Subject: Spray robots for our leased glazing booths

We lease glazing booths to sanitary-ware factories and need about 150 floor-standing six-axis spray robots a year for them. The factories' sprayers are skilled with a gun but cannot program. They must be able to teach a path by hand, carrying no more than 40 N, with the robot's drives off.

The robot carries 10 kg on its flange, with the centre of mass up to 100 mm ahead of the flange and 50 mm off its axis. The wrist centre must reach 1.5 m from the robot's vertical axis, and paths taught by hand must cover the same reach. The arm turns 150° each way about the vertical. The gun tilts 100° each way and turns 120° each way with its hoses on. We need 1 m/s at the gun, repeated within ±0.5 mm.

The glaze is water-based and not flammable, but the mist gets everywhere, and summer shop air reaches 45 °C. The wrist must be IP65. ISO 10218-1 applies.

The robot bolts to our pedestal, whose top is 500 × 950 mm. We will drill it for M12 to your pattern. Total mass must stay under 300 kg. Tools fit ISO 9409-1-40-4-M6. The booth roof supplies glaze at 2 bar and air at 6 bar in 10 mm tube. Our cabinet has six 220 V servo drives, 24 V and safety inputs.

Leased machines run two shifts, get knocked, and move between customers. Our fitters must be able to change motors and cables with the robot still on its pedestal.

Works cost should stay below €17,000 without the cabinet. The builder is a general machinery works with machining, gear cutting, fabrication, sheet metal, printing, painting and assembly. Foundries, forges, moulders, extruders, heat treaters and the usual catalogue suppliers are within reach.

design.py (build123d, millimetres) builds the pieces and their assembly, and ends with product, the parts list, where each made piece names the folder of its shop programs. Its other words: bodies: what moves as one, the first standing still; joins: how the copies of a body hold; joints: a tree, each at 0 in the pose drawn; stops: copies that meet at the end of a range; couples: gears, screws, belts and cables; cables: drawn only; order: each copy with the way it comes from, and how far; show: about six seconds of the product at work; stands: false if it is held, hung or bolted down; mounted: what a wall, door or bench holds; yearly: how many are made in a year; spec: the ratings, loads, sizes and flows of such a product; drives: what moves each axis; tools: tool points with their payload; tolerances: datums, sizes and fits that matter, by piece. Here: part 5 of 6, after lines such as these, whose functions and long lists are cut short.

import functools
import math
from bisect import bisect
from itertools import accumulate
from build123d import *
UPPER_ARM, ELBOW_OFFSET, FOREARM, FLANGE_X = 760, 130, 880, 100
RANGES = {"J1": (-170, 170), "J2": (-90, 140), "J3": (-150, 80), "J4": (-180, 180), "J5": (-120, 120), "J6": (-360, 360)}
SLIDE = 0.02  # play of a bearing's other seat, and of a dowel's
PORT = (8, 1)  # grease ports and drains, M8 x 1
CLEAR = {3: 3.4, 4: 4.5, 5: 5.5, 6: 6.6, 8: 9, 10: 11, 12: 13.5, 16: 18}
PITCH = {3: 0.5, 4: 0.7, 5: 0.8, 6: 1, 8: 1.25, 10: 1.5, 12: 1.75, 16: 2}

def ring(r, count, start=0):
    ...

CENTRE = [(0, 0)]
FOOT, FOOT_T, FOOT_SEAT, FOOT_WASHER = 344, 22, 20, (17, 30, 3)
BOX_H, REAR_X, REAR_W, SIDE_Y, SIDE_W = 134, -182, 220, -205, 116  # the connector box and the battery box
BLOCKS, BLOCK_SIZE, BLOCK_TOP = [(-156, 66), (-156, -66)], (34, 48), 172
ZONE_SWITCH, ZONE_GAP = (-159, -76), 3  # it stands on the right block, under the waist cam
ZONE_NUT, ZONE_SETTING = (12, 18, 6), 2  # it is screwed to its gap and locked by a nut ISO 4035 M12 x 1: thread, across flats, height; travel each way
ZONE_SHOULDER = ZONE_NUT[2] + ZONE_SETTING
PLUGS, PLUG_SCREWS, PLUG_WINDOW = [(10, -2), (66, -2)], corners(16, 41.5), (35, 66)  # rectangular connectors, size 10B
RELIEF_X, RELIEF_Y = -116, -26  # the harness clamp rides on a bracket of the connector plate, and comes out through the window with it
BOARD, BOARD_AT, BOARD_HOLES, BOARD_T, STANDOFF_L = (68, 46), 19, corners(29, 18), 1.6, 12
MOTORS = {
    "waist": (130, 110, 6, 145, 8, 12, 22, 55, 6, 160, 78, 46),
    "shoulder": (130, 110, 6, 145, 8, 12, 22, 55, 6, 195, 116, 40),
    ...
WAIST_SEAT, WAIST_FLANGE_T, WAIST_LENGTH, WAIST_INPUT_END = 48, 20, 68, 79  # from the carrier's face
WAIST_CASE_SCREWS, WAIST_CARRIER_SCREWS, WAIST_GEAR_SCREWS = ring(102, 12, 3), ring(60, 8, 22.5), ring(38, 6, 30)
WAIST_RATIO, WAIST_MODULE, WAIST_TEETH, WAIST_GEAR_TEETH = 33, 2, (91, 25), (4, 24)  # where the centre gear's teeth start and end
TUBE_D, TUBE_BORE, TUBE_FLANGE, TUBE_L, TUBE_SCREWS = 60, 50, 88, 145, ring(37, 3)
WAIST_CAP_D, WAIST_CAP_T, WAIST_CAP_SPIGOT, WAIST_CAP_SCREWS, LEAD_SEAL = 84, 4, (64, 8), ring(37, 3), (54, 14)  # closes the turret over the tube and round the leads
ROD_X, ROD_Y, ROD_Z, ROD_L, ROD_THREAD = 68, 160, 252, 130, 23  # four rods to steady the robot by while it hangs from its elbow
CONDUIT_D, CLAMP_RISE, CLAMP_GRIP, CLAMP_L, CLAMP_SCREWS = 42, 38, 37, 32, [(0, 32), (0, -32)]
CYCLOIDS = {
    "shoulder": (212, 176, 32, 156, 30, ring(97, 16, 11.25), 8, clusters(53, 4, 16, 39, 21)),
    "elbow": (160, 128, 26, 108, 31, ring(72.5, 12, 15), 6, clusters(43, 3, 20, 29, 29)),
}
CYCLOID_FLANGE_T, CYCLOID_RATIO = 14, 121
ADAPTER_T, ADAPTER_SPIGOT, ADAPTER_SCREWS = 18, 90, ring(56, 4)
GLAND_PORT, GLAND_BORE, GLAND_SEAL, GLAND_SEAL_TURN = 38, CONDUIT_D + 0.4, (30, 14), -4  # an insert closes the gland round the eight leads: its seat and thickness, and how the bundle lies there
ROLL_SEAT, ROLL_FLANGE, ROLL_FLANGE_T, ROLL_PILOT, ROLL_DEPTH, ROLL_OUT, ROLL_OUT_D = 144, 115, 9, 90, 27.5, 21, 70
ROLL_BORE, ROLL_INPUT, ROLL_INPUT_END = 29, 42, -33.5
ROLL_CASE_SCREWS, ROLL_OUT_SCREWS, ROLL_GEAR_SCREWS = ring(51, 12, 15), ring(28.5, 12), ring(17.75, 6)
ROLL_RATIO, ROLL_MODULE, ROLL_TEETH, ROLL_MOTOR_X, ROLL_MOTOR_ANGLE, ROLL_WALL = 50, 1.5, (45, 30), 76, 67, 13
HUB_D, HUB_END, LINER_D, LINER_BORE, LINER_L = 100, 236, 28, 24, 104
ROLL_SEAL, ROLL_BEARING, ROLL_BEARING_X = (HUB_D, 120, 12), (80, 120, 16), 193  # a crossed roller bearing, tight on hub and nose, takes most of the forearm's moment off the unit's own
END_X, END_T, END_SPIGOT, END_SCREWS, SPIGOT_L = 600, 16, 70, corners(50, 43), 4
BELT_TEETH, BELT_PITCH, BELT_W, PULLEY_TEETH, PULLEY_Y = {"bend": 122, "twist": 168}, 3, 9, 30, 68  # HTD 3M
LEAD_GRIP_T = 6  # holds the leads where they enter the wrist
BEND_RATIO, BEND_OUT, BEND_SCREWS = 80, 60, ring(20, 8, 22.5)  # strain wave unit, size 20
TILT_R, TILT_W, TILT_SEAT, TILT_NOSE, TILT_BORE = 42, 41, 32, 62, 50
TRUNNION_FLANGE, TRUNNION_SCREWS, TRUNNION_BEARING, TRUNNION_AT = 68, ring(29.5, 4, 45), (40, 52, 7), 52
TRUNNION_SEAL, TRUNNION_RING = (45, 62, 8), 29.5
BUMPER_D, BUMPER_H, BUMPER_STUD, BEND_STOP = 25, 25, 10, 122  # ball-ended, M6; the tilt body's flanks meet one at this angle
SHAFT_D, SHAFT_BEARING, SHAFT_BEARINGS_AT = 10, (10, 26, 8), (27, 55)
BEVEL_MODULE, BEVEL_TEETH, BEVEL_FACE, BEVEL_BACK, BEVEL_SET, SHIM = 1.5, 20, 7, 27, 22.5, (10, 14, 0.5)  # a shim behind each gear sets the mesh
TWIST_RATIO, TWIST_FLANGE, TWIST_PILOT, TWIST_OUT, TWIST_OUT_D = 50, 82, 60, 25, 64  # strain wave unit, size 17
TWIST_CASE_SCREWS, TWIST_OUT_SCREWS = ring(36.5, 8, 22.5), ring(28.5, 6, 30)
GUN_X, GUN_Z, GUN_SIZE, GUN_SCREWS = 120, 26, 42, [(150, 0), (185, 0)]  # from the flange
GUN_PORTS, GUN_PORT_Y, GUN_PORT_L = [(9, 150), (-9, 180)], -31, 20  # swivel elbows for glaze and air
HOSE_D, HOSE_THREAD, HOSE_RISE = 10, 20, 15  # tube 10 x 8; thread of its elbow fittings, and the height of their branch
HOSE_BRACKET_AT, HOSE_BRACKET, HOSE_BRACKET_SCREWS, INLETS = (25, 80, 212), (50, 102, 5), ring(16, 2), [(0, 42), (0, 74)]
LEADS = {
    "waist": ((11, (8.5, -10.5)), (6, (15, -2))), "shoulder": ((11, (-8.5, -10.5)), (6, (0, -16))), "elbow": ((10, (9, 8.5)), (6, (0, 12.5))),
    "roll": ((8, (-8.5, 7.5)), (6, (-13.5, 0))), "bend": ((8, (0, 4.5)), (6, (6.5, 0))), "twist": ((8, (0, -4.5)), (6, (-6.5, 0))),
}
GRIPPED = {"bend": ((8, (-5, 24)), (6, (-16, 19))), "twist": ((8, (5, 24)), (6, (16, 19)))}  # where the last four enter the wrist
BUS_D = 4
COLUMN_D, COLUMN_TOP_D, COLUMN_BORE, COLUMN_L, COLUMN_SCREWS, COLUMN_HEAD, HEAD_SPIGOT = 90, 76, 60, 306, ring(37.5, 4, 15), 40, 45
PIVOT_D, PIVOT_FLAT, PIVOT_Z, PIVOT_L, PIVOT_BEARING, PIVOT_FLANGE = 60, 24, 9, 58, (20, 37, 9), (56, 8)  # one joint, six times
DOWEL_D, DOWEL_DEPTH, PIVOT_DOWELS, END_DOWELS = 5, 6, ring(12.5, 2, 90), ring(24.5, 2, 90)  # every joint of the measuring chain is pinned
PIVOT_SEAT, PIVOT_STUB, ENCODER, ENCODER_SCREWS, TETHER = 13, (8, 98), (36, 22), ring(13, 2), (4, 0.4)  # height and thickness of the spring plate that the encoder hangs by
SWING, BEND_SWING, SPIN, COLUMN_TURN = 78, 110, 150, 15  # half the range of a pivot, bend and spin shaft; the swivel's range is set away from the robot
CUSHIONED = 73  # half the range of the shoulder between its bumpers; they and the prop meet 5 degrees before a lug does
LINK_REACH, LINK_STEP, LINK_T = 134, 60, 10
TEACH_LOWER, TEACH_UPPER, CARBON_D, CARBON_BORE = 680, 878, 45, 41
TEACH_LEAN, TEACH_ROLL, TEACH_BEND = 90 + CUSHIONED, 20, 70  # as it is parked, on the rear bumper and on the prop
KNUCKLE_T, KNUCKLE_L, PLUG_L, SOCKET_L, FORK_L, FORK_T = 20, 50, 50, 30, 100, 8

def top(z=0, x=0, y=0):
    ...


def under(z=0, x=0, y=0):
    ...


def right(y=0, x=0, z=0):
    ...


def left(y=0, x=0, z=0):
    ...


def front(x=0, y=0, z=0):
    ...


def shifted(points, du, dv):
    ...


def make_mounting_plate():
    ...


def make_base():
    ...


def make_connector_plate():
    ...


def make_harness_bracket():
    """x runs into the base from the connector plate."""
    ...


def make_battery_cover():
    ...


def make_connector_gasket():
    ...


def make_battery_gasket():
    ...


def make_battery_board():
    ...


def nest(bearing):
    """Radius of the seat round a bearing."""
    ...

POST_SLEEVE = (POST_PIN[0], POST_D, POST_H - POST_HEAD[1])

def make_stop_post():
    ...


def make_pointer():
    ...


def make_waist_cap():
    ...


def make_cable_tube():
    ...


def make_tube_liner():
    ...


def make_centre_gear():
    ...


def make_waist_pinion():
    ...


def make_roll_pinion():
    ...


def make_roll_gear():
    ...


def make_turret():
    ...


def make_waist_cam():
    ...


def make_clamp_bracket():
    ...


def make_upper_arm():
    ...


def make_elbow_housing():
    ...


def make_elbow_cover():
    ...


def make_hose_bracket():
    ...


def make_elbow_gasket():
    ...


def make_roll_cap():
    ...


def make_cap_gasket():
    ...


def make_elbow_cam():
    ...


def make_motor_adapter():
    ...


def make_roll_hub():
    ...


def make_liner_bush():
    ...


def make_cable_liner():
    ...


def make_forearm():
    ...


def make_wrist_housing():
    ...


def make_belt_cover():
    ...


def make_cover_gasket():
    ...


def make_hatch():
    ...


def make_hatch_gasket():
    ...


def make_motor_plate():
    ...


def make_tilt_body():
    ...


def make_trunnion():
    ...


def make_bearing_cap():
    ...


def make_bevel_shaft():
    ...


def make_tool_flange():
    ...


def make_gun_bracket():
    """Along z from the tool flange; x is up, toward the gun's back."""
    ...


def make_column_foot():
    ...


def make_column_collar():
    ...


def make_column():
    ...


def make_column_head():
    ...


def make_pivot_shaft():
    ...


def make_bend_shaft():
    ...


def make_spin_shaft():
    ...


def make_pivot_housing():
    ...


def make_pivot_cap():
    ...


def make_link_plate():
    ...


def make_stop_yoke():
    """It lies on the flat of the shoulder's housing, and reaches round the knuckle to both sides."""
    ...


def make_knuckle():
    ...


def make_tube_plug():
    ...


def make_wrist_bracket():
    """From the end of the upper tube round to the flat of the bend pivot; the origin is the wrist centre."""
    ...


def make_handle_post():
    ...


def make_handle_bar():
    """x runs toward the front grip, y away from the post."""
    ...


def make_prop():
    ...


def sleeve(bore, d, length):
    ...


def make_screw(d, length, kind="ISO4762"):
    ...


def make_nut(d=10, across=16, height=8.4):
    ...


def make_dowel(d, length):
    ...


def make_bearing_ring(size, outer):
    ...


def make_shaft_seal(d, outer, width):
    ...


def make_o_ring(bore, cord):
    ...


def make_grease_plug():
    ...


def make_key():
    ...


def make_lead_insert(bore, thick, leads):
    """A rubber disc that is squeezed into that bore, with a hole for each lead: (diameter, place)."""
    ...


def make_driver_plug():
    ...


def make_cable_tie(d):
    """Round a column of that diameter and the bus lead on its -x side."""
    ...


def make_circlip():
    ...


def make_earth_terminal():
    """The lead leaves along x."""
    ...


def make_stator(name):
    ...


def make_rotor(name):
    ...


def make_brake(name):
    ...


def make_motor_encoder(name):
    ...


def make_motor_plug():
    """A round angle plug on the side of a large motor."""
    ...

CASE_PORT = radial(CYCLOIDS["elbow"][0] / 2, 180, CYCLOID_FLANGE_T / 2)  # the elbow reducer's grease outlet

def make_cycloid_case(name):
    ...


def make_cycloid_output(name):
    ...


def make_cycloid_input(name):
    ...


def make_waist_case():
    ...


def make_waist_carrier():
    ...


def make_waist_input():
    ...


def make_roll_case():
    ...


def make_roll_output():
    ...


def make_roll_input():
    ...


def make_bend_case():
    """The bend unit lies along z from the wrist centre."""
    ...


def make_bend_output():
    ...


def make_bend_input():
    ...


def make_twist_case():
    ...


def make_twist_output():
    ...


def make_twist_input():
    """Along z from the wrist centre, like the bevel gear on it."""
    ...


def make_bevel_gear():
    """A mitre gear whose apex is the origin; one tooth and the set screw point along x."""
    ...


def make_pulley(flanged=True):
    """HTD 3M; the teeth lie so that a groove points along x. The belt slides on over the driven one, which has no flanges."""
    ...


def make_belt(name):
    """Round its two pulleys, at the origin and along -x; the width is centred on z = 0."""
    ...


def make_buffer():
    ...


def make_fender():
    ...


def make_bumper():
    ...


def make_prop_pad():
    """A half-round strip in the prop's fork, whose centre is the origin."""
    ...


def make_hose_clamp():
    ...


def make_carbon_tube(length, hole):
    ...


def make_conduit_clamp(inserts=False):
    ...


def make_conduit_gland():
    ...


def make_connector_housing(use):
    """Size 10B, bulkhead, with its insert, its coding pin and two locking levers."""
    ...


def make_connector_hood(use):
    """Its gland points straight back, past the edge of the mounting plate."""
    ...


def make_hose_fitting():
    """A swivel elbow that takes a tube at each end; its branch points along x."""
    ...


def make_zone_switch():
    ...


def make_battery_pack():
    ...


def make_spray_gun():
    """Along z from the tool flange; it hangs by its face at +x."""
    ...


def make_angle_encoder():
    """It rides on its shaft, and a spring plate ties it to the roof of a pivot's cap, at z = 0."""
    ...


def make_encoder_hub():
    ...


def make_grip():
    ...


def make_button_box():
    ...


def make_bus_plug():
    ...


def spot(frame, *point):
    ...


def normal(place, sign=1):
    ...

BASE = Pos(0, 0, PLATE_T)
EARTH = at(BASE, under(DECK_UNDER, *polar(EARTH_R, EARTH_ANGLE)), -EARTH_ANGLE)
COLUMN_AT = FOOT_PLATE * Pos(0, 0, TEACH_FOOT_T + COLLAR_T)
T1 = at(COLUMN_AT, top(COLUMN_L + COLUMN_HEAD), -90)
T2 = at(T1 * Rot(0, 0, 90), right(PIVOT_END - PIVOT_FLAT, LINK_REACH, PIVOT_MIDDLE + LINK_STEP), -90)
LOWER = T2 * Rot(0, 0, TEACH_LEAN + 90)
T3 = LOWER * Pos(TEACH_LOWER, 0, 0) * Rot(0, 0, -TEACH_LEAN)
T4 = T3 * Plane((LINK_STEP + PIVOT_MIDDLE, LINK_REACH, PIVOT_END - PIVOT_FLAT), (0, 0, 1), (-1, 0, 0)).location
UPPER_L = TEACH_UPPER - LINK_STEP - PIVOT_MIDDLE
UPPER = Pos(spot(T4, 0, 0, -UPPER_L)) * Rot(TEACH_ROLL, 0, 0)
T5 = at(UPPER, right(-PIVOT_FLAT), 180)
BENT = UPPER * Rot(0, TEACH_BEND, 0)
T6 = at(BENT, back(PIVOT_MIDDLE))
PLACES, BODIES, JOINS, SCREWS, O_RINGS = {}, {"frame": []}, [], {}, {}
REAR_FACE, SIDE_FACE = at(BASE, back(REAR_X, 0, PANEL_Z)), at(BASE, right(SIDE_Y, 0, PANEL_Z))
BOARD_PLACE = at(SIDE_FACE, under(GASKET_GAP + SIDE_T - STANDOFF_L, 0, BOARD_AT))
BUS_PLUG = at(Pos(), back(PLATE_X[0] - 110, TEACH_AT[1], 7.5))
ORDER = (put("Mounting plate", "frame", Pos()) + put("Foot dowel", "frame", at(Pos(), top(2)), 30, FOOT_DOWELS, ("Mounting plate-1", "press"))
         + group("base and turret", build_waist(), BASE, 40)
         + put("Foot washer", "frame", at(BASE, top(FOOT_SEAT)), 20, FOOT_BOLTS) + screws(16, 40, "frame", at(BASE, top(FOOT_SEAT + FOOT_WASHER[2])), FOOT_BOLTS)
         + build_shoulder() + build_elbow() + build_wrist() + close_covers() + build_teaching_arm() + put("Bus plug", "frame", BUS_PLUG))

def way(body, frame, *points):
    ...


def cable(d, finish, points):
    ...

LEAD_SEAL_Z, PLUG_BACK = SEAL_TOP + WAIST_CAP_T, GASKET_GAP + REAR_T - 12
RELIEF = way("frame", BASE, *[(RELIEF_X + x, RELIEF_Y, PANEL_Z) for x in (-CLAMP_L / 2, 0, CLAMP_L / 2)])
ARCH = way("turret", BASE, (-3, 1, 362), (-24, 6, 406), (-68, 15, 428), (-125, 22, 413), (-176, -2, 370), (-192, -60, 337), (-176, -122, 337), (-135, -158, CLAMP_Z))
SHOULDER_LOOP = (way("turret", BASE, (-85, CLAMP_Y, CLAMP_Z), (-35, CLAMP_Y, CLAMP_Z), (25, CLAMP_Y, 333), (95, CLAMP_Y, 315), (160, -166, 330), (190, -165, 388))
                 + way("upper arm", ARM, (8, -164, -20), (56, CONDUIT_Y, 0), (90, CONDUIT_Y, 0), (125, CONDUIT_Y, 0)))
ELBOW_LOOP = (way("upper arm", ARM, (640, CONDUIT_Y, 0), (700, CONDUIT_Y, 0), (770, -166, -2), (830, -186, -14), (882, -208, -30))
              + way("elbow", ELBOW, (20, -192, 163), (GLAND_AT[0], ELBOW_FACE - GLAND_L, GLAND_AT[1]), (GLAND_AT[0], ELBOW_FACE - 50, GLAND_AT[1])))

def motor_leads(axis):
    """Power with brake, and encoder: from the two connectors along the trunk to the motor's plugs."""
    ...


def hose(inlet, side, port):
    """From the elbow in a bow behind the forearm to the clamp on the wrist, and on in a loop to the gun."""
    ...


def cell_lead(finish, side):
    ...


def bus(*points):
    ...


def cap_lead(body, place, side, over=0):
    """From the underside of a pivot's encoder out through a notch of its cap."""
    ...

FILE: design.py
SPARE_COIL = [(41 + 0.6 * k, *p) for k, p in enumerate(shifted((ring(41, 8, 135) * 2)[:1:-1], -10, 66))]  # the spare length of a bus lead hangs on the elbow's link plate

def harness():
    beside = [-(d + BUS_D) / 2 for d in (COLUMN_TOP_D, COLUMN_D)]
    return [
        cable(CONDUIT_D, "black rubber", RELIEF),
        cable(38, "light grey fabric", ARCH + SHOULDER_LOOP[:1]),
        cable(CONDUIT_D, "black plastic", SHOULDER_LOOP),
        cable(CONDUIT_D, "black plastic", ELBOW_LOOP),
        *[lead for axis in LEADS for lead in motor_leads(axis)],
        hose(INLETS[0], 1, GUN_PORTS[1]), hose(INLETS[1], -1, GUN_PORTS[0]),
        cable(6, "blue plastic", way("frame", REAR_FACE, (PLUGS[1][0] - 8, 22, PLUG_BACK)) + way("frame", BASE, (-160, -54, 88), (-146, -42, 84), (RELIEF_X - CLAMP_L / 2, RELIEF_Y - 9, 80))),
        cable(3.6, "#8fb31e plastic", way("frame", REAR_FACE, (PLUGS[0][0], 25, PLUG_BACK), (PLUGS[0][0] + 3, 25, -20))
              + way("frame", BASE, (-150, -29, 93), (-136, -45, 102), (-110, -53, 110), (-88, -61, 117), (-81, -76, 131), (-75, -77, 144)) + way("frame", EARTH, (27, 0, 2.8), (14, 0, 2.8))),
        cable(6, "dark grey plastic", way("frame", BOARD_PLACE, (0, 0, BOARD_T + 6), (0, 0, 50)) + way("frame", BASE, (-15, -95, 92), (-70, -70, 96), (-145, -70, 92), (REAR_X + 7, -70, 92))),
        cell_lead("red plastic", 1), cell_lead("black plastic", -1),
        cable(4, "black rubber", way("frame", BASE, *[(*ZONE_SWITCH, z) for z in (BLOCK_TOP - 18, 120, 98)], (-164, -78, 85), (REAR_X + 7, -80, 81))),
        bus(way("handle", BENT, (112, 0, -104), (104, 14, -84), (60, 44, -62)), way("teach wrist", BENT, (5, 40, -69), (-26, 8, -61)), cap_lead("teach wrist", T6, -1)[::-1]),
        bus(cap_lead("teach wrist", T6, 1), way("teach wrist", BENT, (-36, -15, 81)), way("upper tube", UPPER, (31, -59, 70), (5, -87, 58)), cap_lead("upper tube", T5, -1)[::-1]),
        bus(cap_lead("upper tube", T5, 1), way("upper tube", UPPER, (-11, -90, -67), (-74, -58, -77), (-116, -16, -56), (-122, -1, -30), (-127, 0, -12), (-146, 0, 0), (-200, 0, 0), (110 - UPPER_L, 0, 0), (50 - UPPER_L, 0, 0), (27 - UPPER_L, 0, 10), (21 - UPPER_L, 1, 32)),
            way("link", T4, (8, 56, -2), (6, 64, 38), (2, 54, 63)), cap_lead("link", T4, 1)[::-1]),
        bus(cap_lead("link", T4, -1), way("link", T4, (-1, -58, 75), (0, -65, 101), (22, -59, 117), (38, -38, 116), *SPARE_COIL, (46, -78, 92)), cap_lead("link", T3, 1, LINK_T)[::-1]),
        bus(cap_lead("link", T3, -1, LINK_T), way("link", T3, (3, -58, 72)), way("lower tube", LOWER, (647, 64, 33), (638, 47, -3), (638, 24, -10), (632, 8, -10), (612, 0, -10), (560, 0, -10), (120, 0, -10), (68, 0, -10), (48, -8, -10), (42, -24, -10), (42, -46, 0), (41, -52, 39)),
            way("swivel", T2, (-30, -59, 79), (-8, -57, 84)), cap_lead("swivel", T2, -1, LINK_T)[::-1]),
        bus(cap_lead("swivel", T2, 1, LINK_T), way("swivel", T2, (-8, 57, 83), (-30, 57, 91), (-51, 11, 100), (-48, -44, 96), (-26, -72, 66), (2, -74, 47), (23, -86, 44)), cap_lead("swivel", T1, 1)[::-1]),
        bus(cap_lead("swivel", T1, -1), way("swivel", COLUMN_AT, (-49, 1, 410), (-57, 1, 395)),
            way("frame", COLUMN_AT, (-47, 1, 340), *[(beside[0], 0, z) for z in (285, 255, 236)], *[(beside[1], 0, z) for z in (195, 160, 125, 90, 70)], (-56, 0, 30), (-80, 0, -6), (-112, 0, -28), (-170, 0, -32), (-222, 0, -33), (-262, 0, -44)),
            way("frame", BUS_PLUG, (0, 0, -25), (0, 0, 0))),
    ]


# ---------------------------------------------------------------- Parts list
ORANGE, DARK = "#f9a412 paint", "#38342f paint"
S235, C45, GEAR_STEEL, CAST_AL, BAR_AL, SHEET_AL = "mild steel S235", "steel C45", "case-hardening steel 16MnCr5", "aluminium A356", "aluminium 6061-T6", "aluminium 5052-H32"
MADE = [
    (S235, "#d9d5cc paint", "Mounting plate"),
    ("cast iron", ORANGE, "Base"),
    ("ductile iron", ORANGE, "Turret", "Upper arm"),
    (CAST_AL, ORANGE, "Elbow housing", "Roll cap", "Forearm", "Wrist housing", "Belt cover"),
    (SHEET_AL, ORANGE, "Elbow cover", "Hatch", "Hose bracket"),
    (BAR_AL, ORANGE, "Tilt body", "Waist cap"),
    (S235, ORANGE, "Clamp bracket"),
    (S235, DARK, "Connector plate", "Battery cover", "Elbow cam", "Waist cam", "Harness bracket"),
    ("structural steel S355", "blackened steel", "Stop post", "Pointer"),
    (C45, "blackened steel", "Cable tube", "Cable liner", "Trunnion", "Bevel shaft"),
    (C45, ORANGE, "Roll hub"),
    (GEAR_STEEL, "steel", "Centre gear", "Waist pinion", "Roll gear", "Roll pinion"),
    ("stainless steel 303", "stainless steel", "Tool flange"),
    ("stainless steel 304", "stainless steel", "Gun bracket"),
    ("rubber NBR", "black rubber", "Connector gasket", "Battery gasket", "Elbow gasket", "Cap gasket", "Cover gasket", "Hatch gasket"),
    ("acetal (POM)", "white plastic", "Liner bush", "Tube liner"),
    ("FR4", "green", "Battery board"),
    (BAR_AL, "aluminium", "Motor adapter", "Motor plate", "Bearing cap", "Column foot", "Column collar", "Column", "Column head", "Pivot housing", "Pivot cap", "Link plate", "Stop yoke", "Knuckle", "Tube plug",
     "Wrist bracket", "Handle post", "Handle bar"),
    ("aluminium 7075-T6", "aluminium", "Pivot shaft", "Bend shaft", "Spin shaft"),
    (SHEET_AL, "aluminium", "Prop"),
]


def threads(plane, points, d, depth, pitch=None, male=False):
    return [{"male": male, "d": d, "pitch": pitch or PITCH[d], "from": spot(plane.location, u, v, 0), "to": spot(plane.location, u, v, -depth)} for u, v in points]


def bought(name, grams, finish="steel", material="steel", tapped_holes=(), **more):
    return {"bought": name, "grams": grams, "finish": finish, "material": material, **({"threads": list(tapped_holes)} if tapped_holes else {}), **more}


def motor_parts(name, watts, torque, rpm, brake, grams):
    title, (frame, *_, shaft, length) = f"{name.capitalize()} motor", MOTORS[name][:8]
    sold_as = (f"AC servo motor {frame} frame 220 V {watts} W {torque} N m {rpm[0]} rpm, {rpm[1]} at most, shaft {shaft} x {length} with key, "
               f"with 24 V {brake} N m brake and 17-bit absolute encoder, for the {name}")
    parts = {f"{title} {part}": bought(sold_as, round(share * grams), finish) for part, share, finish in (("stator", 0.6, "black paint"), ("rotor", 0.23, "steel"), ("brake", 0.12, "dark grey paint"), ("encoder", 0.05, "black paint"))}
    if frame > 60:
        parts[f"{title} rotor"]["threads"] = threads(top(MOTORS[name][7]), CENTRE, 6, 14)
    return parts | ({f"{title} plug": bought(sold_as, 70, "#4a4c34 paint", "aluminium")} if MOTORS[name][0] > 100 else {})


def reducer_parts(name, sold_as, grams, output_threads, case_threads=(), input_threads=(), output="output", finish="steel", shares=(0.37, 0.57, 0.06)):
    title, (fixed, slow, fast) = f"{name} reducer", [round(share * grams) for share in shares]
    return {f"{title} case": bought(sold_as, fixed, finish, tapped_holes=case_threads), f"{title} {output}": bought(sold_as, slow, tapped_holes=output_threads),
            f"{title} input": bought(sold_as, fast, tapped_holes=input_threads)}


def cycloid_parts(name, torque, grams, case_threads=()):
    return reducer_parts(name.capitalize(), f"two-stage cycloidal reducer {CYCLOID_RATIO}:1, {torque} N m, with main bearings, seals and input gear", grams,
                         threads(top(CYCLOIDS[name][4]), CYCLOIDS[name][7], 8, 16), case_threads, finish=ORANGE)


def bearing_parts(name, kind, size, grams):
    sold_as = f"{kind}, {size[0]} x {size[1]} x {size[2]}, sealed"
    return {f"{name} bearing {ring_name} ring": bought(sold_as, round(share * grams, 1)) for ring_name, share in (("inner", 0.35), ("outer", 0.65))}


def seal(size, grams):
    return bought(f"rotary shaft seal {size}, type AS with dust lip, nbr", grams, "black rubber", "rubber")


def belt(name):
    teeth = BELT_TEETH[name]
    return bought(f"timing belt round-tooth 3 mm, {BELT_W} wide, endless, {teeth * BELT_PITCH} long, {teeth} teeth", round(0.06 * teeth), "black rubber", "rubber", flexible=True)


SCREW_FINISH = {"Hub screw": ORANGE, "Waist rod": "#4b3226 paint"}
CONNECTOR = "rectangular connector set 10B, coded, 42 poles and earth, 250 V 10 A, sockets in the hood: bulkhead housing with levers, and top-entry hood"
POWER_CONNECTOR = "modular rectangular connector set 10B, coded, 6 poles 40 A, 17 poles 10 A and earth, 250 V, sockets in the hood: bulkhead housing with levers, and top-entry hood"
ENCODER_UNIT = "absolute encoder 36 mm, 14 bit, CANopen, 24 V, blind hollow shaft 8 with clamp ring, stator coupling, two axial leads"
PIECES = {
    **{name: {"folder": name.lower().replace(" ", "_"), "material": material, "finish": finish} for material, finish, *names in MADE for name in names},
    **motor_parts("waist", 1500, 6, (2500, 3000), 12, 8600), **motor_parts("shoulder", 2000, 7.7, (2500, 3000), 15, 10800), **motor_parts("elbow", 1000, 3.2, (3000, 4500), 4, 4100),
    **motor_parts("roll", 400, 1.27, (3000, 5000), 1.3, 1700), **motor_parts("wrist", 200, 0.64, (3000, 5000), 1.3, 1300),
    **reducer_parts("Waist", f"hollow cycloidal reducer {WAIST_RATIO}:1, 600 N m, with main bearings and seals", 14000, threads(top(WAIST_SEAT), WAIST_CARRIER_SCREWS, 10, 20),
                    input_threads=threads(under(WAIST_SEAT - WAIST_INPUT_END), WAIST_GEAR_SCREWS, 5, 10), output="carrier"),
    **cycloid_parts("shoulder", 780, 12700), **cycloid_parts("elbow", 300, 6300, threads(under(-CYCLOIDS["elbow"][2]), ADAPTER_SCREWS, 6, 14) + threads(CASE_PORT, CENTRE, PORT[0], 10, PORT[1])),
    **reducer_parts("Roll", f"hollow strain wave reducer size 25, {ROLL_RATIO}:1, 51 N m, with crossed roller bearing for a moment of 258 N m", 2100, threads(top(ROLL_OUT), ROLL_OUT_SCREWS, 4, 10), input_threads=threads(under(ROLL_INPUT_END), ROLL_GEAR_SCREWS, 3, 7)),
    **reducer_parts("Bend", f"flat strain wave reducer size 20, {BEND_RATIO}:1, 36 N m, with input shaft and crossed roller bearing", 1000, threads(under(TILT_SEAT), BEND_SCREWS, 4, 10), shares=(0.45, 0.38, 0.17)),
    **reducer_parts("Twist", f"strain wave reducer size 17, {TWIST_RATIO}:1, 21 N m, with input shaft and crossed roller bearing", 900, threads(top(TWIST_OUT), TWIST_OUT_SCREWS, 3, 8)),
    **bearing_parts("Shaft", "ball bearing 6000-2RS", SHAFT_BEARING, 19), **bearing_parts("Pivot", "ball bearing 6904-2RS", PIVOT_BEARING, 36),
    **bearing_parts("Trunnion", "ball bearing 6808-2RS", TRUNNION_BEARING, 32), **bearing_parts("Roll", "crossed roller bearing with one-piece rings, no clearance once pressed in, 42 kN static", ROLL_BEARING, 720),
    "Waist seal": seal("60 x 80 x 8", 39), "Roll seal": seal("100 x 120 x 12", 90), "Liner seal": seal("28 x 40 x 7", 10), "Trunnion seal": seal("45 x 62 x 8", 22),
    **{name: {"bought": f"ORING {bore}x{cord}", "material": "rubber NBR", "finish": "black rubber"} for name, (bore, cord) in O_RINGS.items()},
    "Grease plug": bought("taper screw plug DIN906 M8x1, steel, hexagon socket 4", 2.5, "blackened steel", tapped_holes=threads(top(), CENTRE, PORT[0], 8, PORT[1], True)),
    "Key": bought("feather key with round ends, 3 wide, 3 high, 10 long, steel", 0.7), "Shim": bought("shim ring 10 x 14 x 0.5, steel", 0.3),
    "Bend belt": belt("bend"), "Twist belt": belt("twist"),
    **{name: bought(f"timing pulley HTD 3M, {PULLEY_TEETH} teeth, 9 mm belt, {rims}, bore 10 with keyway", grams, "aluminium", "aluminium", threads(front(11, 0, 4), CENTRE, 4, 5))
       for name, rims, grams in (("Motor pulley", "two flanges", 26), ("Plain pulley", "no flanges", 24))},
    "Bevel gear": bought(f"mitre gear module {BEVEL_MODULE}, {BEVEL_TEETH} teeth, bore 10 with keyway, hardened", 40, tapped_holes=threads(front(10, 0, BEVEL_SET), CENTRE, 4, 4)),
    "Buffer": bought("stop block 48 x 36 x 29, urethane on a steel core with a spigot of 24", 190, "#40363a paint"),
    "Fender": bought("slide block 48 x 36 x 29, polyamide", 55, "#40363a plastic", "PA6"),
    "Bumper": bought("ball-ended bumper 25 x 25, urethane, M6 stud", 18, "black rubber", "rubber", threads(top(), CENTRE, 6, BUMPER_STUD, male=True)),
    "Prop pad": bought("half-round rubber strip 10 x 5, cut to 80", 4, "black rubber", "rubber"),
    "Lead seal": bought("slit sealing insert 54 x 14 for twelve leads, nbr", 26, "black rubber", "rubber"), "Lead grip": bought("slit sealing insert 70 x 6 for four leads, nbr", 28, "black rubber", "rubber"),
    "Gland seal": bought("slit sealing insert 42 x 14 for eight leads, nbr", 18, "black rubber", "rubber"), "Driver plug": bought("blanking plug for a 10 mm hole, 16 long, nbr", 1.6, "black rubber", "rubber"),
    "Stop sleeve": bought("urethane tube 34 x 20, 90 Shore A, cut to 46", 33, "#40363a plastic", "rubber"),
    "Harness clamp": bought("conduit holder for 42 mm, with two M6 inserts", 100, "black plastic", "PA6", threads(under(), CLAMP_SCREWS, 6, 12)),
    "Hose clamp": bought(f"twin tube clamp for {HOSE_D} mm", 22, "black plastic", "PP"),
    "Cable tie": bought("nylon strap with ratchet head, 4.8 wide, 370 long", 2.4, "white plastic", "PA6", flexible=True),
    "Short cable tie": bought("nylon strap with ratchet head, 4.8 wide, 300 long", 2, "white plastic", "PA6", flexible=True),
    "Conduit clamp": bought("conduit holder for 42 mm corrugated conduit", 90, "black plastic", "PA6"),
    "Conduit gland": bought("flange gland for 42 mm corrugated conduit, with a seat for a sealing insert, IP66", 90, "black plastic", "PA6"),
    "Connector housing": bought(CONNECTOR, 190, "#b9b6ae paint", "aluminium"),
    "Connector hood": bought(CONNECTOR, 260, "#9d9aa0 paint", "aluminium"),
    "Power connector housing": bought(POWER_CONNECTOR, 210, "#b9b6ae paint", "aluminium"),
    "Power connector hood": bought(POWER_CONNECTOR, 280, "#9d9aa0 paint", "aluminium"),
    "Hose fitting": bought(f"bulkhead push-in swivel elbow M{HOSE_THREAD}x1, {HOSE_D} mm tube, stainless, 10 bar", 70, "stainless steel", "stainless steel", threads(top(), CENTRE, HOSE_THREAD, 8, 1, True)),
    "Earth terminal": bought("crimp ring terminal M6, yellow, 4-6 mm2", 2, "tin", "copper, tinned"),
    "Zone switch": bought("inductive safety switch 24 V, 18 mm flush face, 5 mm range, M12x1 stud", 70, "#2c2a2c plastic", "PA6", threads(top(ZONE_SHOULDER), CENTRE, 12, 12 + ZONE_SHOULDER, 1, True)),
    "Switch nut": {"bought": "ISO4035 M12x1", "finish": "blackened steel"},
    "Battery pack": bought("encoder backup battery 3.6 V, two AA lithium thionyl chloride cells in a holder", 55, "black plastic", "ABS"),
    "Spray gun": bought("automatic glaze spray gun, 1.8 mm carbide nozzle, air-opened needle, 7 bar", 560, "#55565a paint", "aluminium", threads(front(GUN_SIZE / 2), [(v, u) for u, v in GUN_SCREWS], 6, 13)),
    "Lower tube": bought("carbon fibre tube 45 x 41, cut to 580", 245, "black plastic", "carbon fibre"), "Upper tube": bought("carbon fibre tube 45 x 41, cut to 620", 260, "black plastic", "carbon fibre"),
    "Angle encoder": bought(ENCODER_UNIT, 70, "dark grey paint", "aluminium", threads(top(), ENCODER_SCREWS, 3, TETHER[0])), "Encoder hub": bought(ENCODER_UNIT, 15),
    "Circlip": bought("shaft circlip DIN 471 20 x 1.2, groove 19 x 1.3", 1.3, "blackened spring steel", "spring steel", flexible=True),
    "Grip": bought("side handle with guard flange, M8 stud", 95, "black plastic", "PA6", threads(top(), CENTRE, 8, 14, male=True)),
    "Button box": bought("control box with two push buttons, 24 V, CANopen", 80, "aluminium", "aluminium"),
    "Bus plug": bought("circular plug M12, 5 poles", 20, "black plastic", "PA6"),
    "Foot dowel": {"bought": "ISO2338 8x40"}, "Plate dowel": {"bought": "ISO2338 8x30"}, "Column dowel": {"bought": "ISO2338 6x40"},
    "Tool dowel": {"bought": "ISO2338 6x16"}, "Root dowel": {"bought": "ISO2338 6x16"}, "Dowel 5x10": {"bought": "ISO2338 5x10"}, "Dowel 5x14": {"bought": "ISO2338 5x14"},
    "Foot washer": {"bought": "ISO7089 M16", "finish": "blackened steel"}, "Lock nut": {"bought": "ISO4032 M10", "finish": "blackened steel"},
    "Standoff": {"bought": f"STANDOFF M3x{STANDOFF_L}"},
    **{name: {"bought": f"{kind} M{d}x{length}", "finish": SCREW_FINISH.get(name.split(" M")[0], "blackened steel")} for name, (d, length, kind) in SCREWS.items()},
}
PIECES["Turret"]["threads"] = [thread for x in (ROD_X, -ROD_X) for end in (right(-ROD_Y, x, ROD_Z), left(ROD_Y, x, ROD_Z)) for thread in threads(end, CENTRE, 10, ROD_THREAD)]


def hinge(name, on, moves, place, limits=None, **more):
    return {"name": name, "type": "hinge", "on": on, "moves": moves, "at": spot(place, 0, 0, 0), "axis": normal(place), **({"range": list(limits)} if limits else {}), **more}


def axis(name, on, moves, place, posed=0):
    return hinge(name, on, moves, place, [limit - posed for limit in RANGES[name]])


def teaching_axis(name, on, moves, place, **more):
    return hinge(name, on, moves, place, TEACH_RANGES[name], **more)


def drive(joint, name, copy, rated, peak, speed, **more):
    return {"joint": joint, "by": [f"{name} motor stator-{copy}", f"{name} motor rotor-{copy}"], "rated": rated, "peak": peak, "speed": speed, "brake": True, **more}


def reduces(follows, joint, ratio, name, other):
    return {"follows": follows, "drive": joint, "ratio": ratio, "between": [f"{name} reducer input-1", f"{name} reducer {other}-1"], "unit": True}


TEACH_RANGES = {"T1": (COLUMN_TURN - SWING, COLUMN_TURN + SWING), "T2": (-2 * CUSHIONED, 0), "T3": (0, CUSHIONED + SWING),
                "T4": (TEACH_ROLL - SPIN, TEACH_ROLL + SPIN), "T5": (TEACH_BEND - BEND_SWING, TEACH_BEND + BEND_SWING), "T6": (-SPIN, SPIN)}
CUSHIONS = {("T2", 0): ("Lower tube-1", "Bumper-3"), ("T2", -2 * CUSHIONED): ("Lower tube-1", "Bumper-2"), ("T3", 0): ("Upper tube-1", "Prop pad-1")}  # the stops that its weight falls on


if __name__ == "__main__":
    assembly = Compound(children=[
        *[place * piece for piece in [make_mounting_plate()] for place in PLACES["Mounting plate"]],  # Mounting plate
        *[place * piece for piece in [make_dowel(8, 40)] for place in PLACES["Foot dowel"]],  # Foot dowel
        *[place * piece for piece in [make_waist_case()] for place in PLACES["Waist reducer case"]],  # Waist reducer case
        *[place * piece for piece in [make_waist_carrier()] for place in PLACES["Waist reducer carrier"]],  # Waist reducer carrier
        *[place * piece for piece in [make_waist_input()] for place in PLACES["Waist reducer input"]],  # Waist reducer input
        *[place * piece for piece in [make_centre_gear()] for place in PLACES["Centre gear"]],  # Centre gear
        *[place * piece for piece in [make_turret()] for place in PLACES["Turret"]],  # Turret
        *[place * piece for piece in [make_shaft_seal(TUBE_D, 80, 8)] for place in PLACES["Waist seal"]],  # Waist seal
        *[place * piece for piece in [make_pointer()] for place in PLACES["Pointer"]],  # Pointer
        *[place * piece for piece in [make_waist_cam()] for place in PLACES["Waist cam"]],  # Waist cam
        *[place * piece for piece in [make_waist_cap()] for place in PLACES["Waist cap"]],  # Waist cap
        *[place * piece for piece in [make_lead_insert(*LEAD_SEAL, sum(LEADS.values(), ()))] for place in PLACES["Lead seal"]],  # Lead seal
        *[place * piece for piece in [make_conduit_clamp(inserts=True)] for place in PLACES["Harness clamp"]],  # Harness clamp
        *[place * piece for piece in [make_base()] for place in PLACES["Base"]],  # Base
        *[place * piece for piece in [make_stop_post()] for place in PLACES["Stop post"]],  # Stop post
        *[place * piece for piece in [sleeve(*POST_SLEEVE)] for place in PLACES["Stop sleeve"]],  # Stop sleeve
        *[place * piece for piece in [make_zone_switch()] for place in PLACES["Zone switch"]],  # Zone switch
        *[place * piece for piece in [make_nut(*ZONE_NUT)] for place in PLACES["Switch nut"]],  # Switch nut
        *[place * piece for piece in [make_cable_tube()] for place in PLACES["Cable tube"]],  # Cable tube
        *[place * piece for piece in [make_tube_liner()] for place in PLACES["Tube liner"]],  # Tube liner
        *[place * piece for piece in [make_earth_terminal()] for place in PLACES["Earth terminal"]],  # Earth terminal
        *[place * piece for piece in [sleeve(*FOOT_WASHER)] for place in PLACES["Foot washer"]],  # Foot washer
        *[place * piece for piece in [make_cycloid_case("shoulder")] for place in PLACES["Shoulder reducer case"]],  # Shoulder reducer case
        *[place * piece for piece in [make_cycloid_output("shoulder")] for place in PLACES["Shoulder reducer output"]],  # Shoulder reducer output
        *[place * piece for piece in [make_stator("waist")] for place in PLACES["Waist motor stator"]],  # Waist motor stator
        *[place * piece for piece in [make_brake("waist")] for place in PLACES["Waist motor brake"]],  # Waist motor brake
        *[place * piece for piece in [make_motor_encoder("waist")] for place in PLACES["Waist motor encoder"]],  # Waist motor encoder
        *[place * piece for piece in [make_rotor("waist")] for place in PLACES["Waist motor rotor"]],  # Waist motor rotor
        *[place * piece for piece in [make_motor_plug()] for place in PLACES["Waist motor plug"]],  # Waist motor plug
        *[place * piece for piece in [make_waist_pinion()] for place in PLACES["Waist pinion"]],  # Waist pinion
        *[place * piece for piece in [make_stator("shoulder")] for place in PLACES["Shoulder motor stator"]],  # Shoulder motor stator
        *[place * piece for piece in [make_brake("shoulder")] for place in PLACES["Shoulder motor brake"]],  # Shoulder motor brake
        *[place * piece for piece in [make_motor_encoder("shoulder")] for place in PLACES["Shoulder motor encoder"]],  # Shoulder motor encoder
        *[place * piece for piece in [make_rotor("shoulder")] for place in PLACES["Shoulder motor rotor"]],  # Shoulder motor rotor
        *[place * piece for piece in [make_motor_plug()] for place in PLACES["Shoulder motor plug"]],  # Shoulder motor plug
        *[place * piece for piece in [make_cycloid_input("shoulder")] for place in PLACES["Shoulder reducer input"]],  # Shoulder reducer input
        *[place * piece for piece in [make_clamp_bracket()] for place in PLACES["Clamp bracket"]],  # Clamp bracket
        *[place * piece for piece in [make_conduit_clamp()] for place in PLACES["Conduit clamp"]],  # Conduit clamp
        *[place * piece for piece in [make_buffer()] for place in PLACES["Buffer"]],  # Buffer
        *[place * piece for piece in [make_nut()] for place in PLACES["Lock nut"]],  # Lock nut
        *[place * piece for piece in [make_upper_arm()] for place in PLACES["Upper arm"]],  # Upper arm
        *[place * piece for piece in [make_grease_plug()] for place in PLACES["Grease plug"]],  # Grease plug
        *[place * piece for piece in [make_cycloid_case("elbow")] for place in PLACES["Elbow reducer case"]],  # Elbow reducer case
        *[place * piece for piece in [make_cycloid_output("elbow")] for place in PLACES["Elbow reducer output"]],  # Elbow reducer output
        *[place * piece for piece in [make_motor_adapter()] for place in PLACES["Motor adapter"]],  # Motor adapter
        *[place * piece for piece in [make_stator("elbow")] for place in PLACES["Elbow motor stator"]],  # Elbow motor stator
        *[place * piece for piece in [make_brake("elbow")] for place in PLACES["Elbow motor brake"]],  # Elbow motor brake
        *[place * piece for piece in [make_motor_encoder("elbow")] for place in PLACES["Elbow motor encoder"]],  # Elbow motor encoder
        *[place * piece for piece in [make_rotor("elbow")] for place in PLACES["Elbow motor rotor"]],  # Elbow motor rotor
        *[place * piece for piece in [make_cycloid_input("elbow")] for place in PLACES["Elbow reducer input"]],  # Elbow reducer input
        *[place * piece for piece in [make_roll_case()] for place in PLACES["Roll reducer case"]],  # Roll reducer case
        *[place * piece for piece in [make_roll_output()] for place in PLACES["Roll reducer output"]],  # Roll reducer output
        *[place * piece for piece in [make_roll_input()] for place in PLACES["Roll reducer input"]],  # Roll reducer input
        *[place * piece for piece in [make_roll_gear()] for place in PLACES["Roll gear"]],  # Roll gear
        *[place * piece for piece in [make_roll_hub()] for place in PLACES["Roll hub"]],  # Roll hub
        *[place * piece for piece in [make_cable_liner()] for place in PLACES["Cable liner"]],  # Cable liner
        *[place * piece for piece in [make_dowel(6, 16)] for place in PLACES["Root dowel"]],  # Root dowel
        *[place * piece for piece in [make_elbow_housing()] for place in PLACES["Elbow housing"]],  # Elbow housing
        *[place * piece for piece in [make_elbow_cam()] for place in PLACES["Elbow cam"]],  # Elbow cam
        *[place * piece for piece in [make_bearing_ring(ROLL_BEARING, False)] for place in PLACES["Roll bearing inner ring"]],  # Roll bearing inner ring
        *[place * piece for piece in [make_bearing_ring(ROLL_BEARING, True)] for place in PLACES["Roll bearing outer ring"]],  # Roll bearing outer ring
        *[place * piece for piece in [make_shaft_seal(*ROLL_SEAL)] for place in PLACES["Roll seal"]],  # Roll seal
        *[place * piece for piece in [make_shaft_seal(LINER_D, 40, 7)] for place in PLACES["Liner seal"]],  # Liner seal
        *[place * piece for piece in [make_liner_bush()] for place in PLACES["Liner bush"]],  # Liner bush
        *[place * piece for piece in [make_stator("roll")] for place in PLACES["Roll motor stator"]],  # Roll motor stator
        *[place * piece for piece in [make_brake("roll")] for place in PLACES["Roll motor brake"]],  # Roll motor brake
        *[place * piece for piece in [make_motor_encoder("roll")] for place in PLACES["Roll motor encoder"]],  # Roll motor encoder
        *[place * piece for piece in [make_rotor("roll")] for place in PLACES["Roll motor rotor"]],  # Roll motor rotor
        *[place * piece for piece in [make_roll_pinion()] for place in PLACES["Roll pinion"]],  # Roll pinion
        *[place * piece for piece in [make_conduit_gland()] for place in PLACES["Conduit gland"]],  # Conduit gland
        *[place * piece for piece in [make_lead_insert(GLAND_BORE, GLAND_SEAL[1], sum(list(LEADS.values())[2:], ()))] for place in PLACES["Gland seal"]],  # Gland seal
        *[place * piece for piece in [make_fender()] for place in PLACES["Fender"]],  # Fender
        *[place * piece for piece in [make_hose_bracket()] for place in PLACES["Hose bracket"]],  # Hose bracket
        *[place * piece for piece in [make_hose_fitting()] for place in PLACES["Hose fitting"]],  # Hose fitting
        *[place * piece for piece in [make_bend_case()] for place in PLACES["Bend reducer case"]],  # Bend reducer case
        *[place * piece for piece in [make_bend_output()] for place in PLACES["Bend reducer output"]],  # Bend reducer output
        *[place * piece for piece in [make_bend_input()] for place in PLACES["Bend reducer input"]],  # Bend reducer input
        *[place * piece for piece in [make_twist_case()] for place in PLACES["Twist reducer case"]],  # Twist reducer case
        *[place * piece for piece in [make_twist_output()] for place in PLACES["Twist reducer output"]],  # Twist reducer output
        *[place * piece for piece in [make_twist_input()] for place in PLACES["Twist reducer input"]],  # Twist reducer input
        *[place * piece for piece in [make_trunnion()] for place in PLACES["Trunnion"]],  # Trunnion
        *[place * piece for piece in [make_bearing_ring(SHAFT_BEARING, False)] for place in PLACES["Shaft bearing inner ring"]],  # Shaft bearing inner ring
        *[place * piece for piece in [make_bearing_ring(SHAFT_BEARING, True)] for place in PLACES["Shaft bearing outer ring"]],  # Shaft bearing outer ring
        *[place * piece for piece in [make_bevel_shaft()] for place in PLACES["Bevel shaft"]],  # Bevel shaft
        *[place * piece for piece in [sleeve(*SHIM)] for place in PLACES["Shim"]],  # Shim
        *[place * piece for piece in [make_key()] for place in PLACES["Key"]],  # Key
        *[place * piece for piece in [make_bevel_gear()] for place in PLACES["Bevel gear"]],  # Bevel gear
        *[place * piece for piece in [make_bearing_cap()] for place in PLACES["Bearing cap"]],  # Bearing cap
        *[place * piece for piece in [make_bearing_ring(TRUNNION_BEARING, False)] for place in PLACES["Trunnion bearing inner ring"]],  # Trunnion bearing inner ring
        *[place * piece for piece in [make_bearing_ring(TRUNNION_BEARING, True)] for place in PLACES["Trunnion bearing outer ring"]],  # Trunnion bearing outer ring
        *[place * piece for piece in [make_shaft_seal(*TRUNNION_SEAL)] for place in PLACES["Trunnion seal"]],  # Trunnion seal
        *[place * piece for piece in [make_wrist_housing()] for place in PLACES["Wrist housing"]],  # Wrist housing
        *[place * piece for piece in [make_bumper()] for place in PLACES["Bumper"]],  # Bumper
        *[place * piece for piece in [make_tilt_body()] for place in PLACES["Tilt body"]],  # Tilt body
        *[place * piece for piece in [make_stator("wrist")] for place in PLACES["Wrist motor stator"]],  # Wrist motor stator
        *[place * piece for piece in [make_brake("wrist")] for place in PLACES["Wrist motor brake"]],  # Wrist motor brake
        *[place * piece for piece in [make_motor_encoder("wrist")] for place in PLACES["Wrist motor encoder"]],  # Wrist motor encoder
        *[place * piece for piece in [make_rotor("wrist")] for place in PLACES["Wrist motor rotor"]],  # Wrist motor rotor
        *[place * piece for piece in [make_motor_plate()] for place in PLACES["Motor plate"]],  # Motor plate
        *[place * piece for piece in [make_pulley()] for place in PLACES["Motor pulley"]],  # Motor pulley
        *[place * piece for piece in [make_pulley(flanged=False)] for place in PLACES["Plain pulley"]],  # Plain pulley
        *[place * piece for piece in [make_belt("bend")] for place in PLACES["Bend belt"]],  # Bend belt
        *[place * piece for piece in [make_cover_gasket()] for place in PLACES["Cover gasket"]],  # Cover gasket
        *[place * piece for piece in [make_belt_cover()] for place in PLACES["Belt cover"]],  # Belt cover
        *[place * piece for piece in [make_belt("twist")] for place in PLACES["Twist belt"]],  # Twist belt

        *[place * piece for piece in [make_lead_insert(END_SPIGOT, LEAD_GRIP_T, sum(GRIPPED.values(), ()))] for place in PLACES["Lead grip"]],  # Lead grip
        *[place * piece for piece in [make_tool_flange()] for place in PLACES["Tool flange"]],  # Tool flange
        *[place * piece for piece in [make_dowel(6, 16)] for place in PLACES["Tool dowel"]],  # Tool dowel
        *[place * piece for piece in [make_forearm()] for place in PLACES["Forearm"]],  # Forearm
        *[place * piece for piece in [make_driver_plug()] for place in PLACES["Driver plug"]],  # Driver plug
        *[place * piece for piece in [make_gun_bracket()] for place in PLACES["Gun bracket"]],  # Gun bracket
        *[place * piece for piece in [make_spray_gun()] for place in PLACES["Spray gun"]],  # Spray gun
        *[place * piece for piece in [make_battery_cover()] for place in PLACES["Battery cover"]],  # Battery cover
        *[place * piece for piece in [sleeve(3, 4.2, STANDOFF_L)] for place in PLACES["Standoff"]],  # Standoff
        *[place * piece for piece in [make_battery_board()] for place in PLACES["Battery board"]],  # Battery board
        *[place * piece for piece in [make_battery_pack()] for place in PLACES["Battery pack"]],  # Battery pack
        *[place * piece for piece in [make_hatch_gasket()] for place in PLACES["Hatch gasket"]],  # Hatch gasket
        *[place * piece for piece in [make_hatch()] for place in PLACES["Hatch"]],  # Hatch
        *[place * piece for piece in [make_hose_clamp()] for place in PLACES["Hose clamp"]],  # Hose clamp
        *[place * piece for piece in [make_elbow_gasket()] for place in PLACES["Elbow gasket"]],  # Elbow gasket
        *[place * piece for piece in [make_elbow_cover()] for place in PLACES["Elbow cover"]],  # Elbow cover
        *[place * piece for piece in [make_cap_gasket()] for place in PLACES["Cap gasket"]],  # Cap gasket
        *[place * piece for piece in [make_roll_cap()] for place in PLACES["Roll cap"]],  # Roll cap
        *[place * piece for piece in [make_battery_gasket()] for place in PLACES["Battery gasket"]],  # Battery gasket
        *[place * piece for piece in [make_connector_gasket()] for place in PLACES["Connector gasket"]],  # Connector gasket
        *[place * piece for piece in [make_connector_plate()] for place in PLACES["Connector plate"]],  # Connector plate
        *[place * piece for piece in [make_harness_bracket()] for place in PLACES["Harness bracket"]],  # Harness bracket
        *[place * piece for piece in [make_connector_housing("power")] for place in PLACES["Power connector housing"]],  # Power connector housing
        *[place * piece for piece in [make_connector_hood("power")] for place in PLACES["Power connector hood"]],  # Power connector hood
        *[place * piece for piece in [make_connector_housing("signal")] for place in PLACES["Connector housing"]],  # Connector housing
        *[place * piece for piece in [make_connector_hood("signal")] for place in PLACES["Connector hood"]],  # Connector hood
        *[place * piece for piece in [make_column_foot()] for place in PLACES["Column foot"]],  # Column foot
        *[place * piece for piece in [make_column_collar()] for place in PLACES["Column collar"]],  # Column collar
        *[place * piece for piece in [make_column()] for place in PLACES["Column"]],  # Column
        *[place * piece for piece in [make_column_head()] for place in PLACES["Column head"]],  # Column head
        *[place * piece for piece in [make_dowel(6, 40)] for place in PLACES["Column dowel"]],  # Column dowel
        *[place * piece for piece in [make_dowel(8, 30)] for place in PLACES["Plate dowel"]],  # Plate dowel
        *[place * piece for piece in [make_dowel(DOWEL_D, 10)] for place in PLACES["Dowel 5x10"]],  # Dowel 5x10
        *[place * piece for piece in [make_pivot_shaft()] for place in PLACES["Pivot shaft"]],  # Pivot shaft
        *[place * piece for piece in [make_bearing_ring(PIVOT_BEARING, False)] for place in PLACES["Pivot bearing inner ring"]],  # Pivot bearing inner ring
        *[place * piece for piece in [make_bearing_ring(PIVOT_BEARING, True)] for place in PLACES["Pivot bearing outer ring"]],  # Pivot bearing outer ring
        *[place * piece for piece in [make_pivot_housing()] for place in PLACES["Pivot housing"]],  # Pivot housing
        *[place * piece for piece in [make_circlip()] for place in PLACES["Circlip"]],  # Circlip
        *[place * piece for piece in [make_pivot_cap()] for place in PLACES["Pivot cap"]],  # Pivot cap
        *[place * piece for piece in [make_angle_encoder()] for place in PLACES["Angle encoder"]],  # Angle encoder
        *[place * piece for piece in [make_encoder_hub()] for place in PLACES["Encoder hub"]],  # Encoder hub
        *[place * piece for piece in [make_link_plate()] for place in PLACES["Link plate"]],  # Link plate
        *[place * piece for piece in [make_dowel(DOWEL_D, 14)] for place in PLACES["Dowel 5x14"]],  # Dowel 5x14
        *[place * piece for piece in [make_prop()] for place in PLACES["Prop"]],  # Prop
        *[place * piece for piece in [make_prop_pad()] for place in PLACES["Prop pad"]],  # Prop pad
        *[place * piece for piece in [make_knuckle()] for place in PLACES["Knuckle"]],  # Knuckle
        *[place * piece for piece in [make_carbon_tube(TEACH_LOWER - 2 * KNUCKLE_L, DOWEL_D + SLIDE)] for place in PLACES["Lower tube"]],  # Lower tube
        *[place * piece for piece in [make_stop_yoke()] for place in PLACES["Stop yoke"]],  # Stop yoke
        *[place * piece for piece in [make_handle_post()] for place in PLACES["Handle post"]],  # Handle post
        *[place * piece for piece in [make_spin_shaft()] for place in PLACES["Spin shaft"]],  # Spin shaft
        *[place * piece for piece in [make_bend_shaft()] for place in PLACES["Bend shaft"]],  # Bend shaft
        *[place * piece for piece in [make_tube_plug()] for place in PLACES["Tube plug"]],  # Tube plug
        *[place * piece for piece in [make_carbon_tube(UPPER_L - FORK_L - 2 * SOCKET_L, CLEAR[4])] for place in PLACES["Upper tube"]],  # Upper tube
        *[place * piece for piece in [make_wrist_bracket()] for place in PLACES["Wrist bracket"]],  # Wrist bracket
        *[place * piece for piece in [make_handle_bar()] for place in PLACES["Handle bar"]],  # Handle bar
        *[place * piece for piece in [make_grip()] for place in PLACES["Grip"]],  # Grip
        *[place * piece for piece in [make_button_box()] for place in PLACES["Button box"]],  # Button box
        *[place * piece for piece in [make_cable_tie(COLUMN_D)] for place in PLACES["Cable tie"]],  # Cable tie
        *[place * piece for piece in [make_cable_tie(COLUMN_TOP_D)] for place in PLACES["Short cable tie"]],  # Short cable tie
        *[place * piece for piece in [make_bus_plug()] for place in PLACES["Bus plug"]],  # Bus plug
        *[place * piece for piece in [make_o_ring(9, 1.5)] for place in PLACES["O-ring 9x1.5"]],  # O-ring 9x1.5
        *[place * piece for piece in [make_o_ring(18, 1.5)] for place in PLACES["O-ring 18x1.5"]],  # O-ring 18x1.5
        *[place * piece for piece in [make_o_ring(34, 1.5)] for place in PLACES["O-ring 34x1.5"]],  # O-ring 34x1.5
        *[place * piece for piece in [make_o_ring(47, 2)] for place in PLACES["O-ring 47x2"]],  # O-ring 47x2
        *[place * piece for piece in [make_o_ring(48, 1.5)] for place in PLACES["O-ring 48x1.5"]],  # O-ring 48x1.5
        *[place * piece for piece in [make_o_ring(53, 1.5)] for place in PLACES["O-ring 53x1.5"]],  # O-ring 53x1.5
        *[place * piece for piece in [make_o_ring(57, 2)] for place in PLACES["O-ring 57x2"]],  # O-ring 57x2
        *[place * piece for piece in [make_o_ring(61, 2)] for place in PLACES["O-ring 61x2"]],  # O-ring 61x2
        *[place * piece for piece in [make_o_ring(69, 2)] for place in PLACES["O-ring 69x2"]],  # O-ring 69x2
        *[place * piece for piece in [make_o_ring(72, 1.5)] for place in PLACES["O-ring 72x1.5"]],  # O-ring 72x1.5
        *[place * piece for piece in [make_o_ring(73, 1.5)] for place in PLACES["O-ring 73x1.5"]],  # O-ring 73x1.5
        *[place * piece for piece in [make_o_ring(80, 1.5)] for place in PLACES["O-ring 80x1.5"]],  # O-ring 80x1.5
        *[place * piece for piece in [make_o_ring(87, 2)] for place in PLACES["O-ring 87x2"]],  # O-ring 87x2
        *[place * piece for piece in [make_o_ring(93, 1.5)] for place in PLACES["O-ring 93x1.5"]],  # O-ring 93x1.5
        *[place * piece for piece in [make_o_ring(113, 1.5)] for place in PLACES["O-ring 113x1.5"]],  # O-ring 113x1.5
        *[place * piece for piece in [make_o_ring(125, 2)] for place in PLACES["O-ring 125x2"]],  # O-ring 125x2
        *[place * piece for piece in [make_o_ring(173, 2)] for place in PLACES["O-ring 173x2"]],  # O-ring 173x2
        *[place * piece for piece in [make_o_ring(187, 2)] for place in PLACES["O-ring 187x2"]],  # O-ring 187x2
        *[place * piece for piece in [make_screw(4, 6, "ISO7380")] for place in PLACES["Button screw M4x6"]],  # Button screw M4x6
        *[place * piece for piece in [make_screw(4, 12, "ISO7380")] for place in PLACES["Button screw M4x12"]],  # Button screw M4x12
        *[place * piece for piece in [make_screw(5, 16, "ISO7380")] for place in PLACES["Button screw M5x16"]],  # Button screw M5x16
        *[place * piece for piece in [make_screw(6, 12, "ISO7380")] for place in PLACES["Button screw M6x12"]],  # Button screw M6x12
        *[place * piece for piece in [make_screw(6, 30)] for place in PLACES["Hub screw M6x30"]],  # Hub screw M6x30
        *[place * piece for piece in [make_screw(8, 30)] for place in PLACES["Hub screw M8x30"]],  # Hub screw M8x30
        *[place * piece for piece in [make_screw(8, 35)] for place in PLACES["Hub screw M8x35"]],  # Hub screw M8x35
        *[place * piece for piece in [make_screw(3, 6)] for place in PLACES["Screw M3x6"]],  # Screw M3x6
        *[place * piece for piece in [make_screw(3, 8)] for place in PLACES["Screw M3x8"]],  # Screw M3x8
        *[place * piece for piece in [make_screw(3, 12)] for place in PLACES["Screw M3x12"]],  # Screw M3x12
        *[place * piece for piece in [make_screw(3, 16)] for place in PLACES["Screw M3x16"]],  # Screw M3x16
        *[place * piece for piece in [make_screw(4, 8)] for place in PLACES["Screw M4x8"]],  # Screw M4x8
        *[place * piece for piece in [make_screw(4, 10)] for place in PLACES["Screw M4x10"]],  # Screw M4x10
        *[place * piece for piece in [make_screw(4, 12)] for place in PLACES["Screw M4x12"]],  # Screw M4x12
        *[place * piece for piece in [make_screw(4, 14)] for place in PLACES["Screw M4x14"]],  # Screw M4x14
        *[place * piece for piece in [make_screw(4, 16)] for place in PLACES["Screw M4x16"]],  # Screw M4x16
        *[place * piece for piece in [make_screw(4, 20)] for place in PLACES["Screw M4x20"]],  # Screw M4x20
        *[place * piece for piece in [make_screw(4, 25)] for place in PLACES["Screw M4x25"]],  # Screw M4x25
        *[place * piece for piece in [make_screw(4, 30)] for place in PLACES["Screw M4x30"]],  # Screw M4x30
        *[place * piece for piece in [make_screw(4, 35)] for place in PLACES["Screw M4x35"]],  # Screw M4x35
        *[place * piece for piece in [make_screw(4, 45)] for place in PLACES["Screw M4x45"]],  # Screw M4x45
        *[place * piece for piece in [make_screw(4, 55)] for place in PLACES["Screw M4x55"]],  # Screw M4x55
        *[place * piece for piece in [make_screw(5, 12)] for place in PLACES["Screw M5x12"]],  # Screw M5x12
        *[place * piece for piece in [make_screw(5, 16)] for place in PLACES["Screw M5x16"]],  # Screw M5x16
        *[place * piece for piece in [make_screw(5, 18)] for place in PLACES["Screw M5x18"]],  # Screw M5x18
        *[place * piece for piece in [make_screw(5, 20)] for place in PLACES["Screw M5x20"]],  # Screw M5x20
        *[place * piece for piece in [make_screw(5, 30)] for place in PLACES["Screw M5x30"]],  # Screw M5x30
        *[place * piece for piece in [make_screw(6, 10)] for place in PLACES["Screw M6x10"]],  # Screw M6x10
        *[place * piece for piece in [make_screw(6, 16)] for place in PLACES["Screw M6x16"]],  # Screw M6x16
        *[place * piece for piece in [make_screw(6, 20)] for place in PLACES["Screw M6x20"]],  # Screw M6x20
        *[place * piece for piece in [make_screw(6, 30)] for place in PLACES["Screw M6x30"]],  # Screw M6x30
        *[place * piece for piece in [make_screw(6, 40)] for place in PLACES["Screw M6x40"]],  # Screw M6x40
        *[place * piece for piece in [make_screw(6, 45)] for place in PLACES["Screw M6x45"]],  # Screw M6x45
        *[place * piece for piece in [make_screw(8, 25)] for place in PLACES["Screw M8x25"]],  # Screw M8x25
        *[place * piece for piece in [make_screw(8, 30)] for place in PLACES["Screw M8x30"]],  # Screw M8x30
        *[place * piece for piece in [make_screw(8, 35)] for place in PLACES["Screw M8x35"]],  # Screw M8x35
        *[place * piece for piece in [make_screw(8, 90)] for place in PLACES["Screw M8x90"]],  # Screw M8x90
        *[place * piece for piece in [make_screw(10, 30)] for place in PLACES["Screw M10x30"]],  # Screw M10x30
        *[place * piece for piece in [make_screw(10, 35)] for place in PLACES["Screw M10x35"]],  # Screw M10x35
        *[place * piece for piece in [make_screw(12, 40)] for place in PLACES["Screw M12x40"]],  # Screw M12x40
        *[place * piece for piece in [make_screw(12, 45)] for place in PLACES["Screw M12x45"]],  # Screw M12x45
        *[place * piece for piece in [make_screw(16, 40)] for place in PLACES["Screw M16x40"]],  # Screw M16x40
        *[place * piece for piece in [make_screw(4, 4, "ISO4026")] for place in PLACES["Set screw M4x4"]],  # Set screw M4x4
        *[place * piece for piece in [make_screw(4, 5, "ISO4026")] for place in PLACES["Set screw M4x5"]],  # Set screw M4x5
        *[place * piece for piece in [make_screw(4, 6, "ISO4026")] for place in PLACES["Set screw M4x6"]],  # Set screw M4x6
        *[place * piece for piece in [make_screw(10, 130)] for place in PLACES["Waist rod M10x130"]],  # Waist rod M10x130
    ])

product = {
    "name": "Six-axis glazing robot with teaching arm",
    "yearly": 150,
    "pieces": PIECES,
    "bodies": BODIES,
    # Screws go in with thread locker, and the mitre gears, the spur gears and the reducers run in grease
    # Both rings of the roll bearing go in with anaerobic retaining compound, the outer one into the nose warmed to 70 C
    "joins": JOINS,
    # The hole of each cross pin is drilled and reamed through both pieces, once they are pressed or bonded together
    "tolerances": {"together": [["Column", "Column head"]],
                   "Elbow housing": {"features": [{"at": [ROLL_BEARING_X + ROLL_BEARING[2] / 2, 0, ELBOW_OFFSET], "d": 2 * nest(ROLL_BEARING), "size": "JS7"}]}},  # the roll bearing's seat
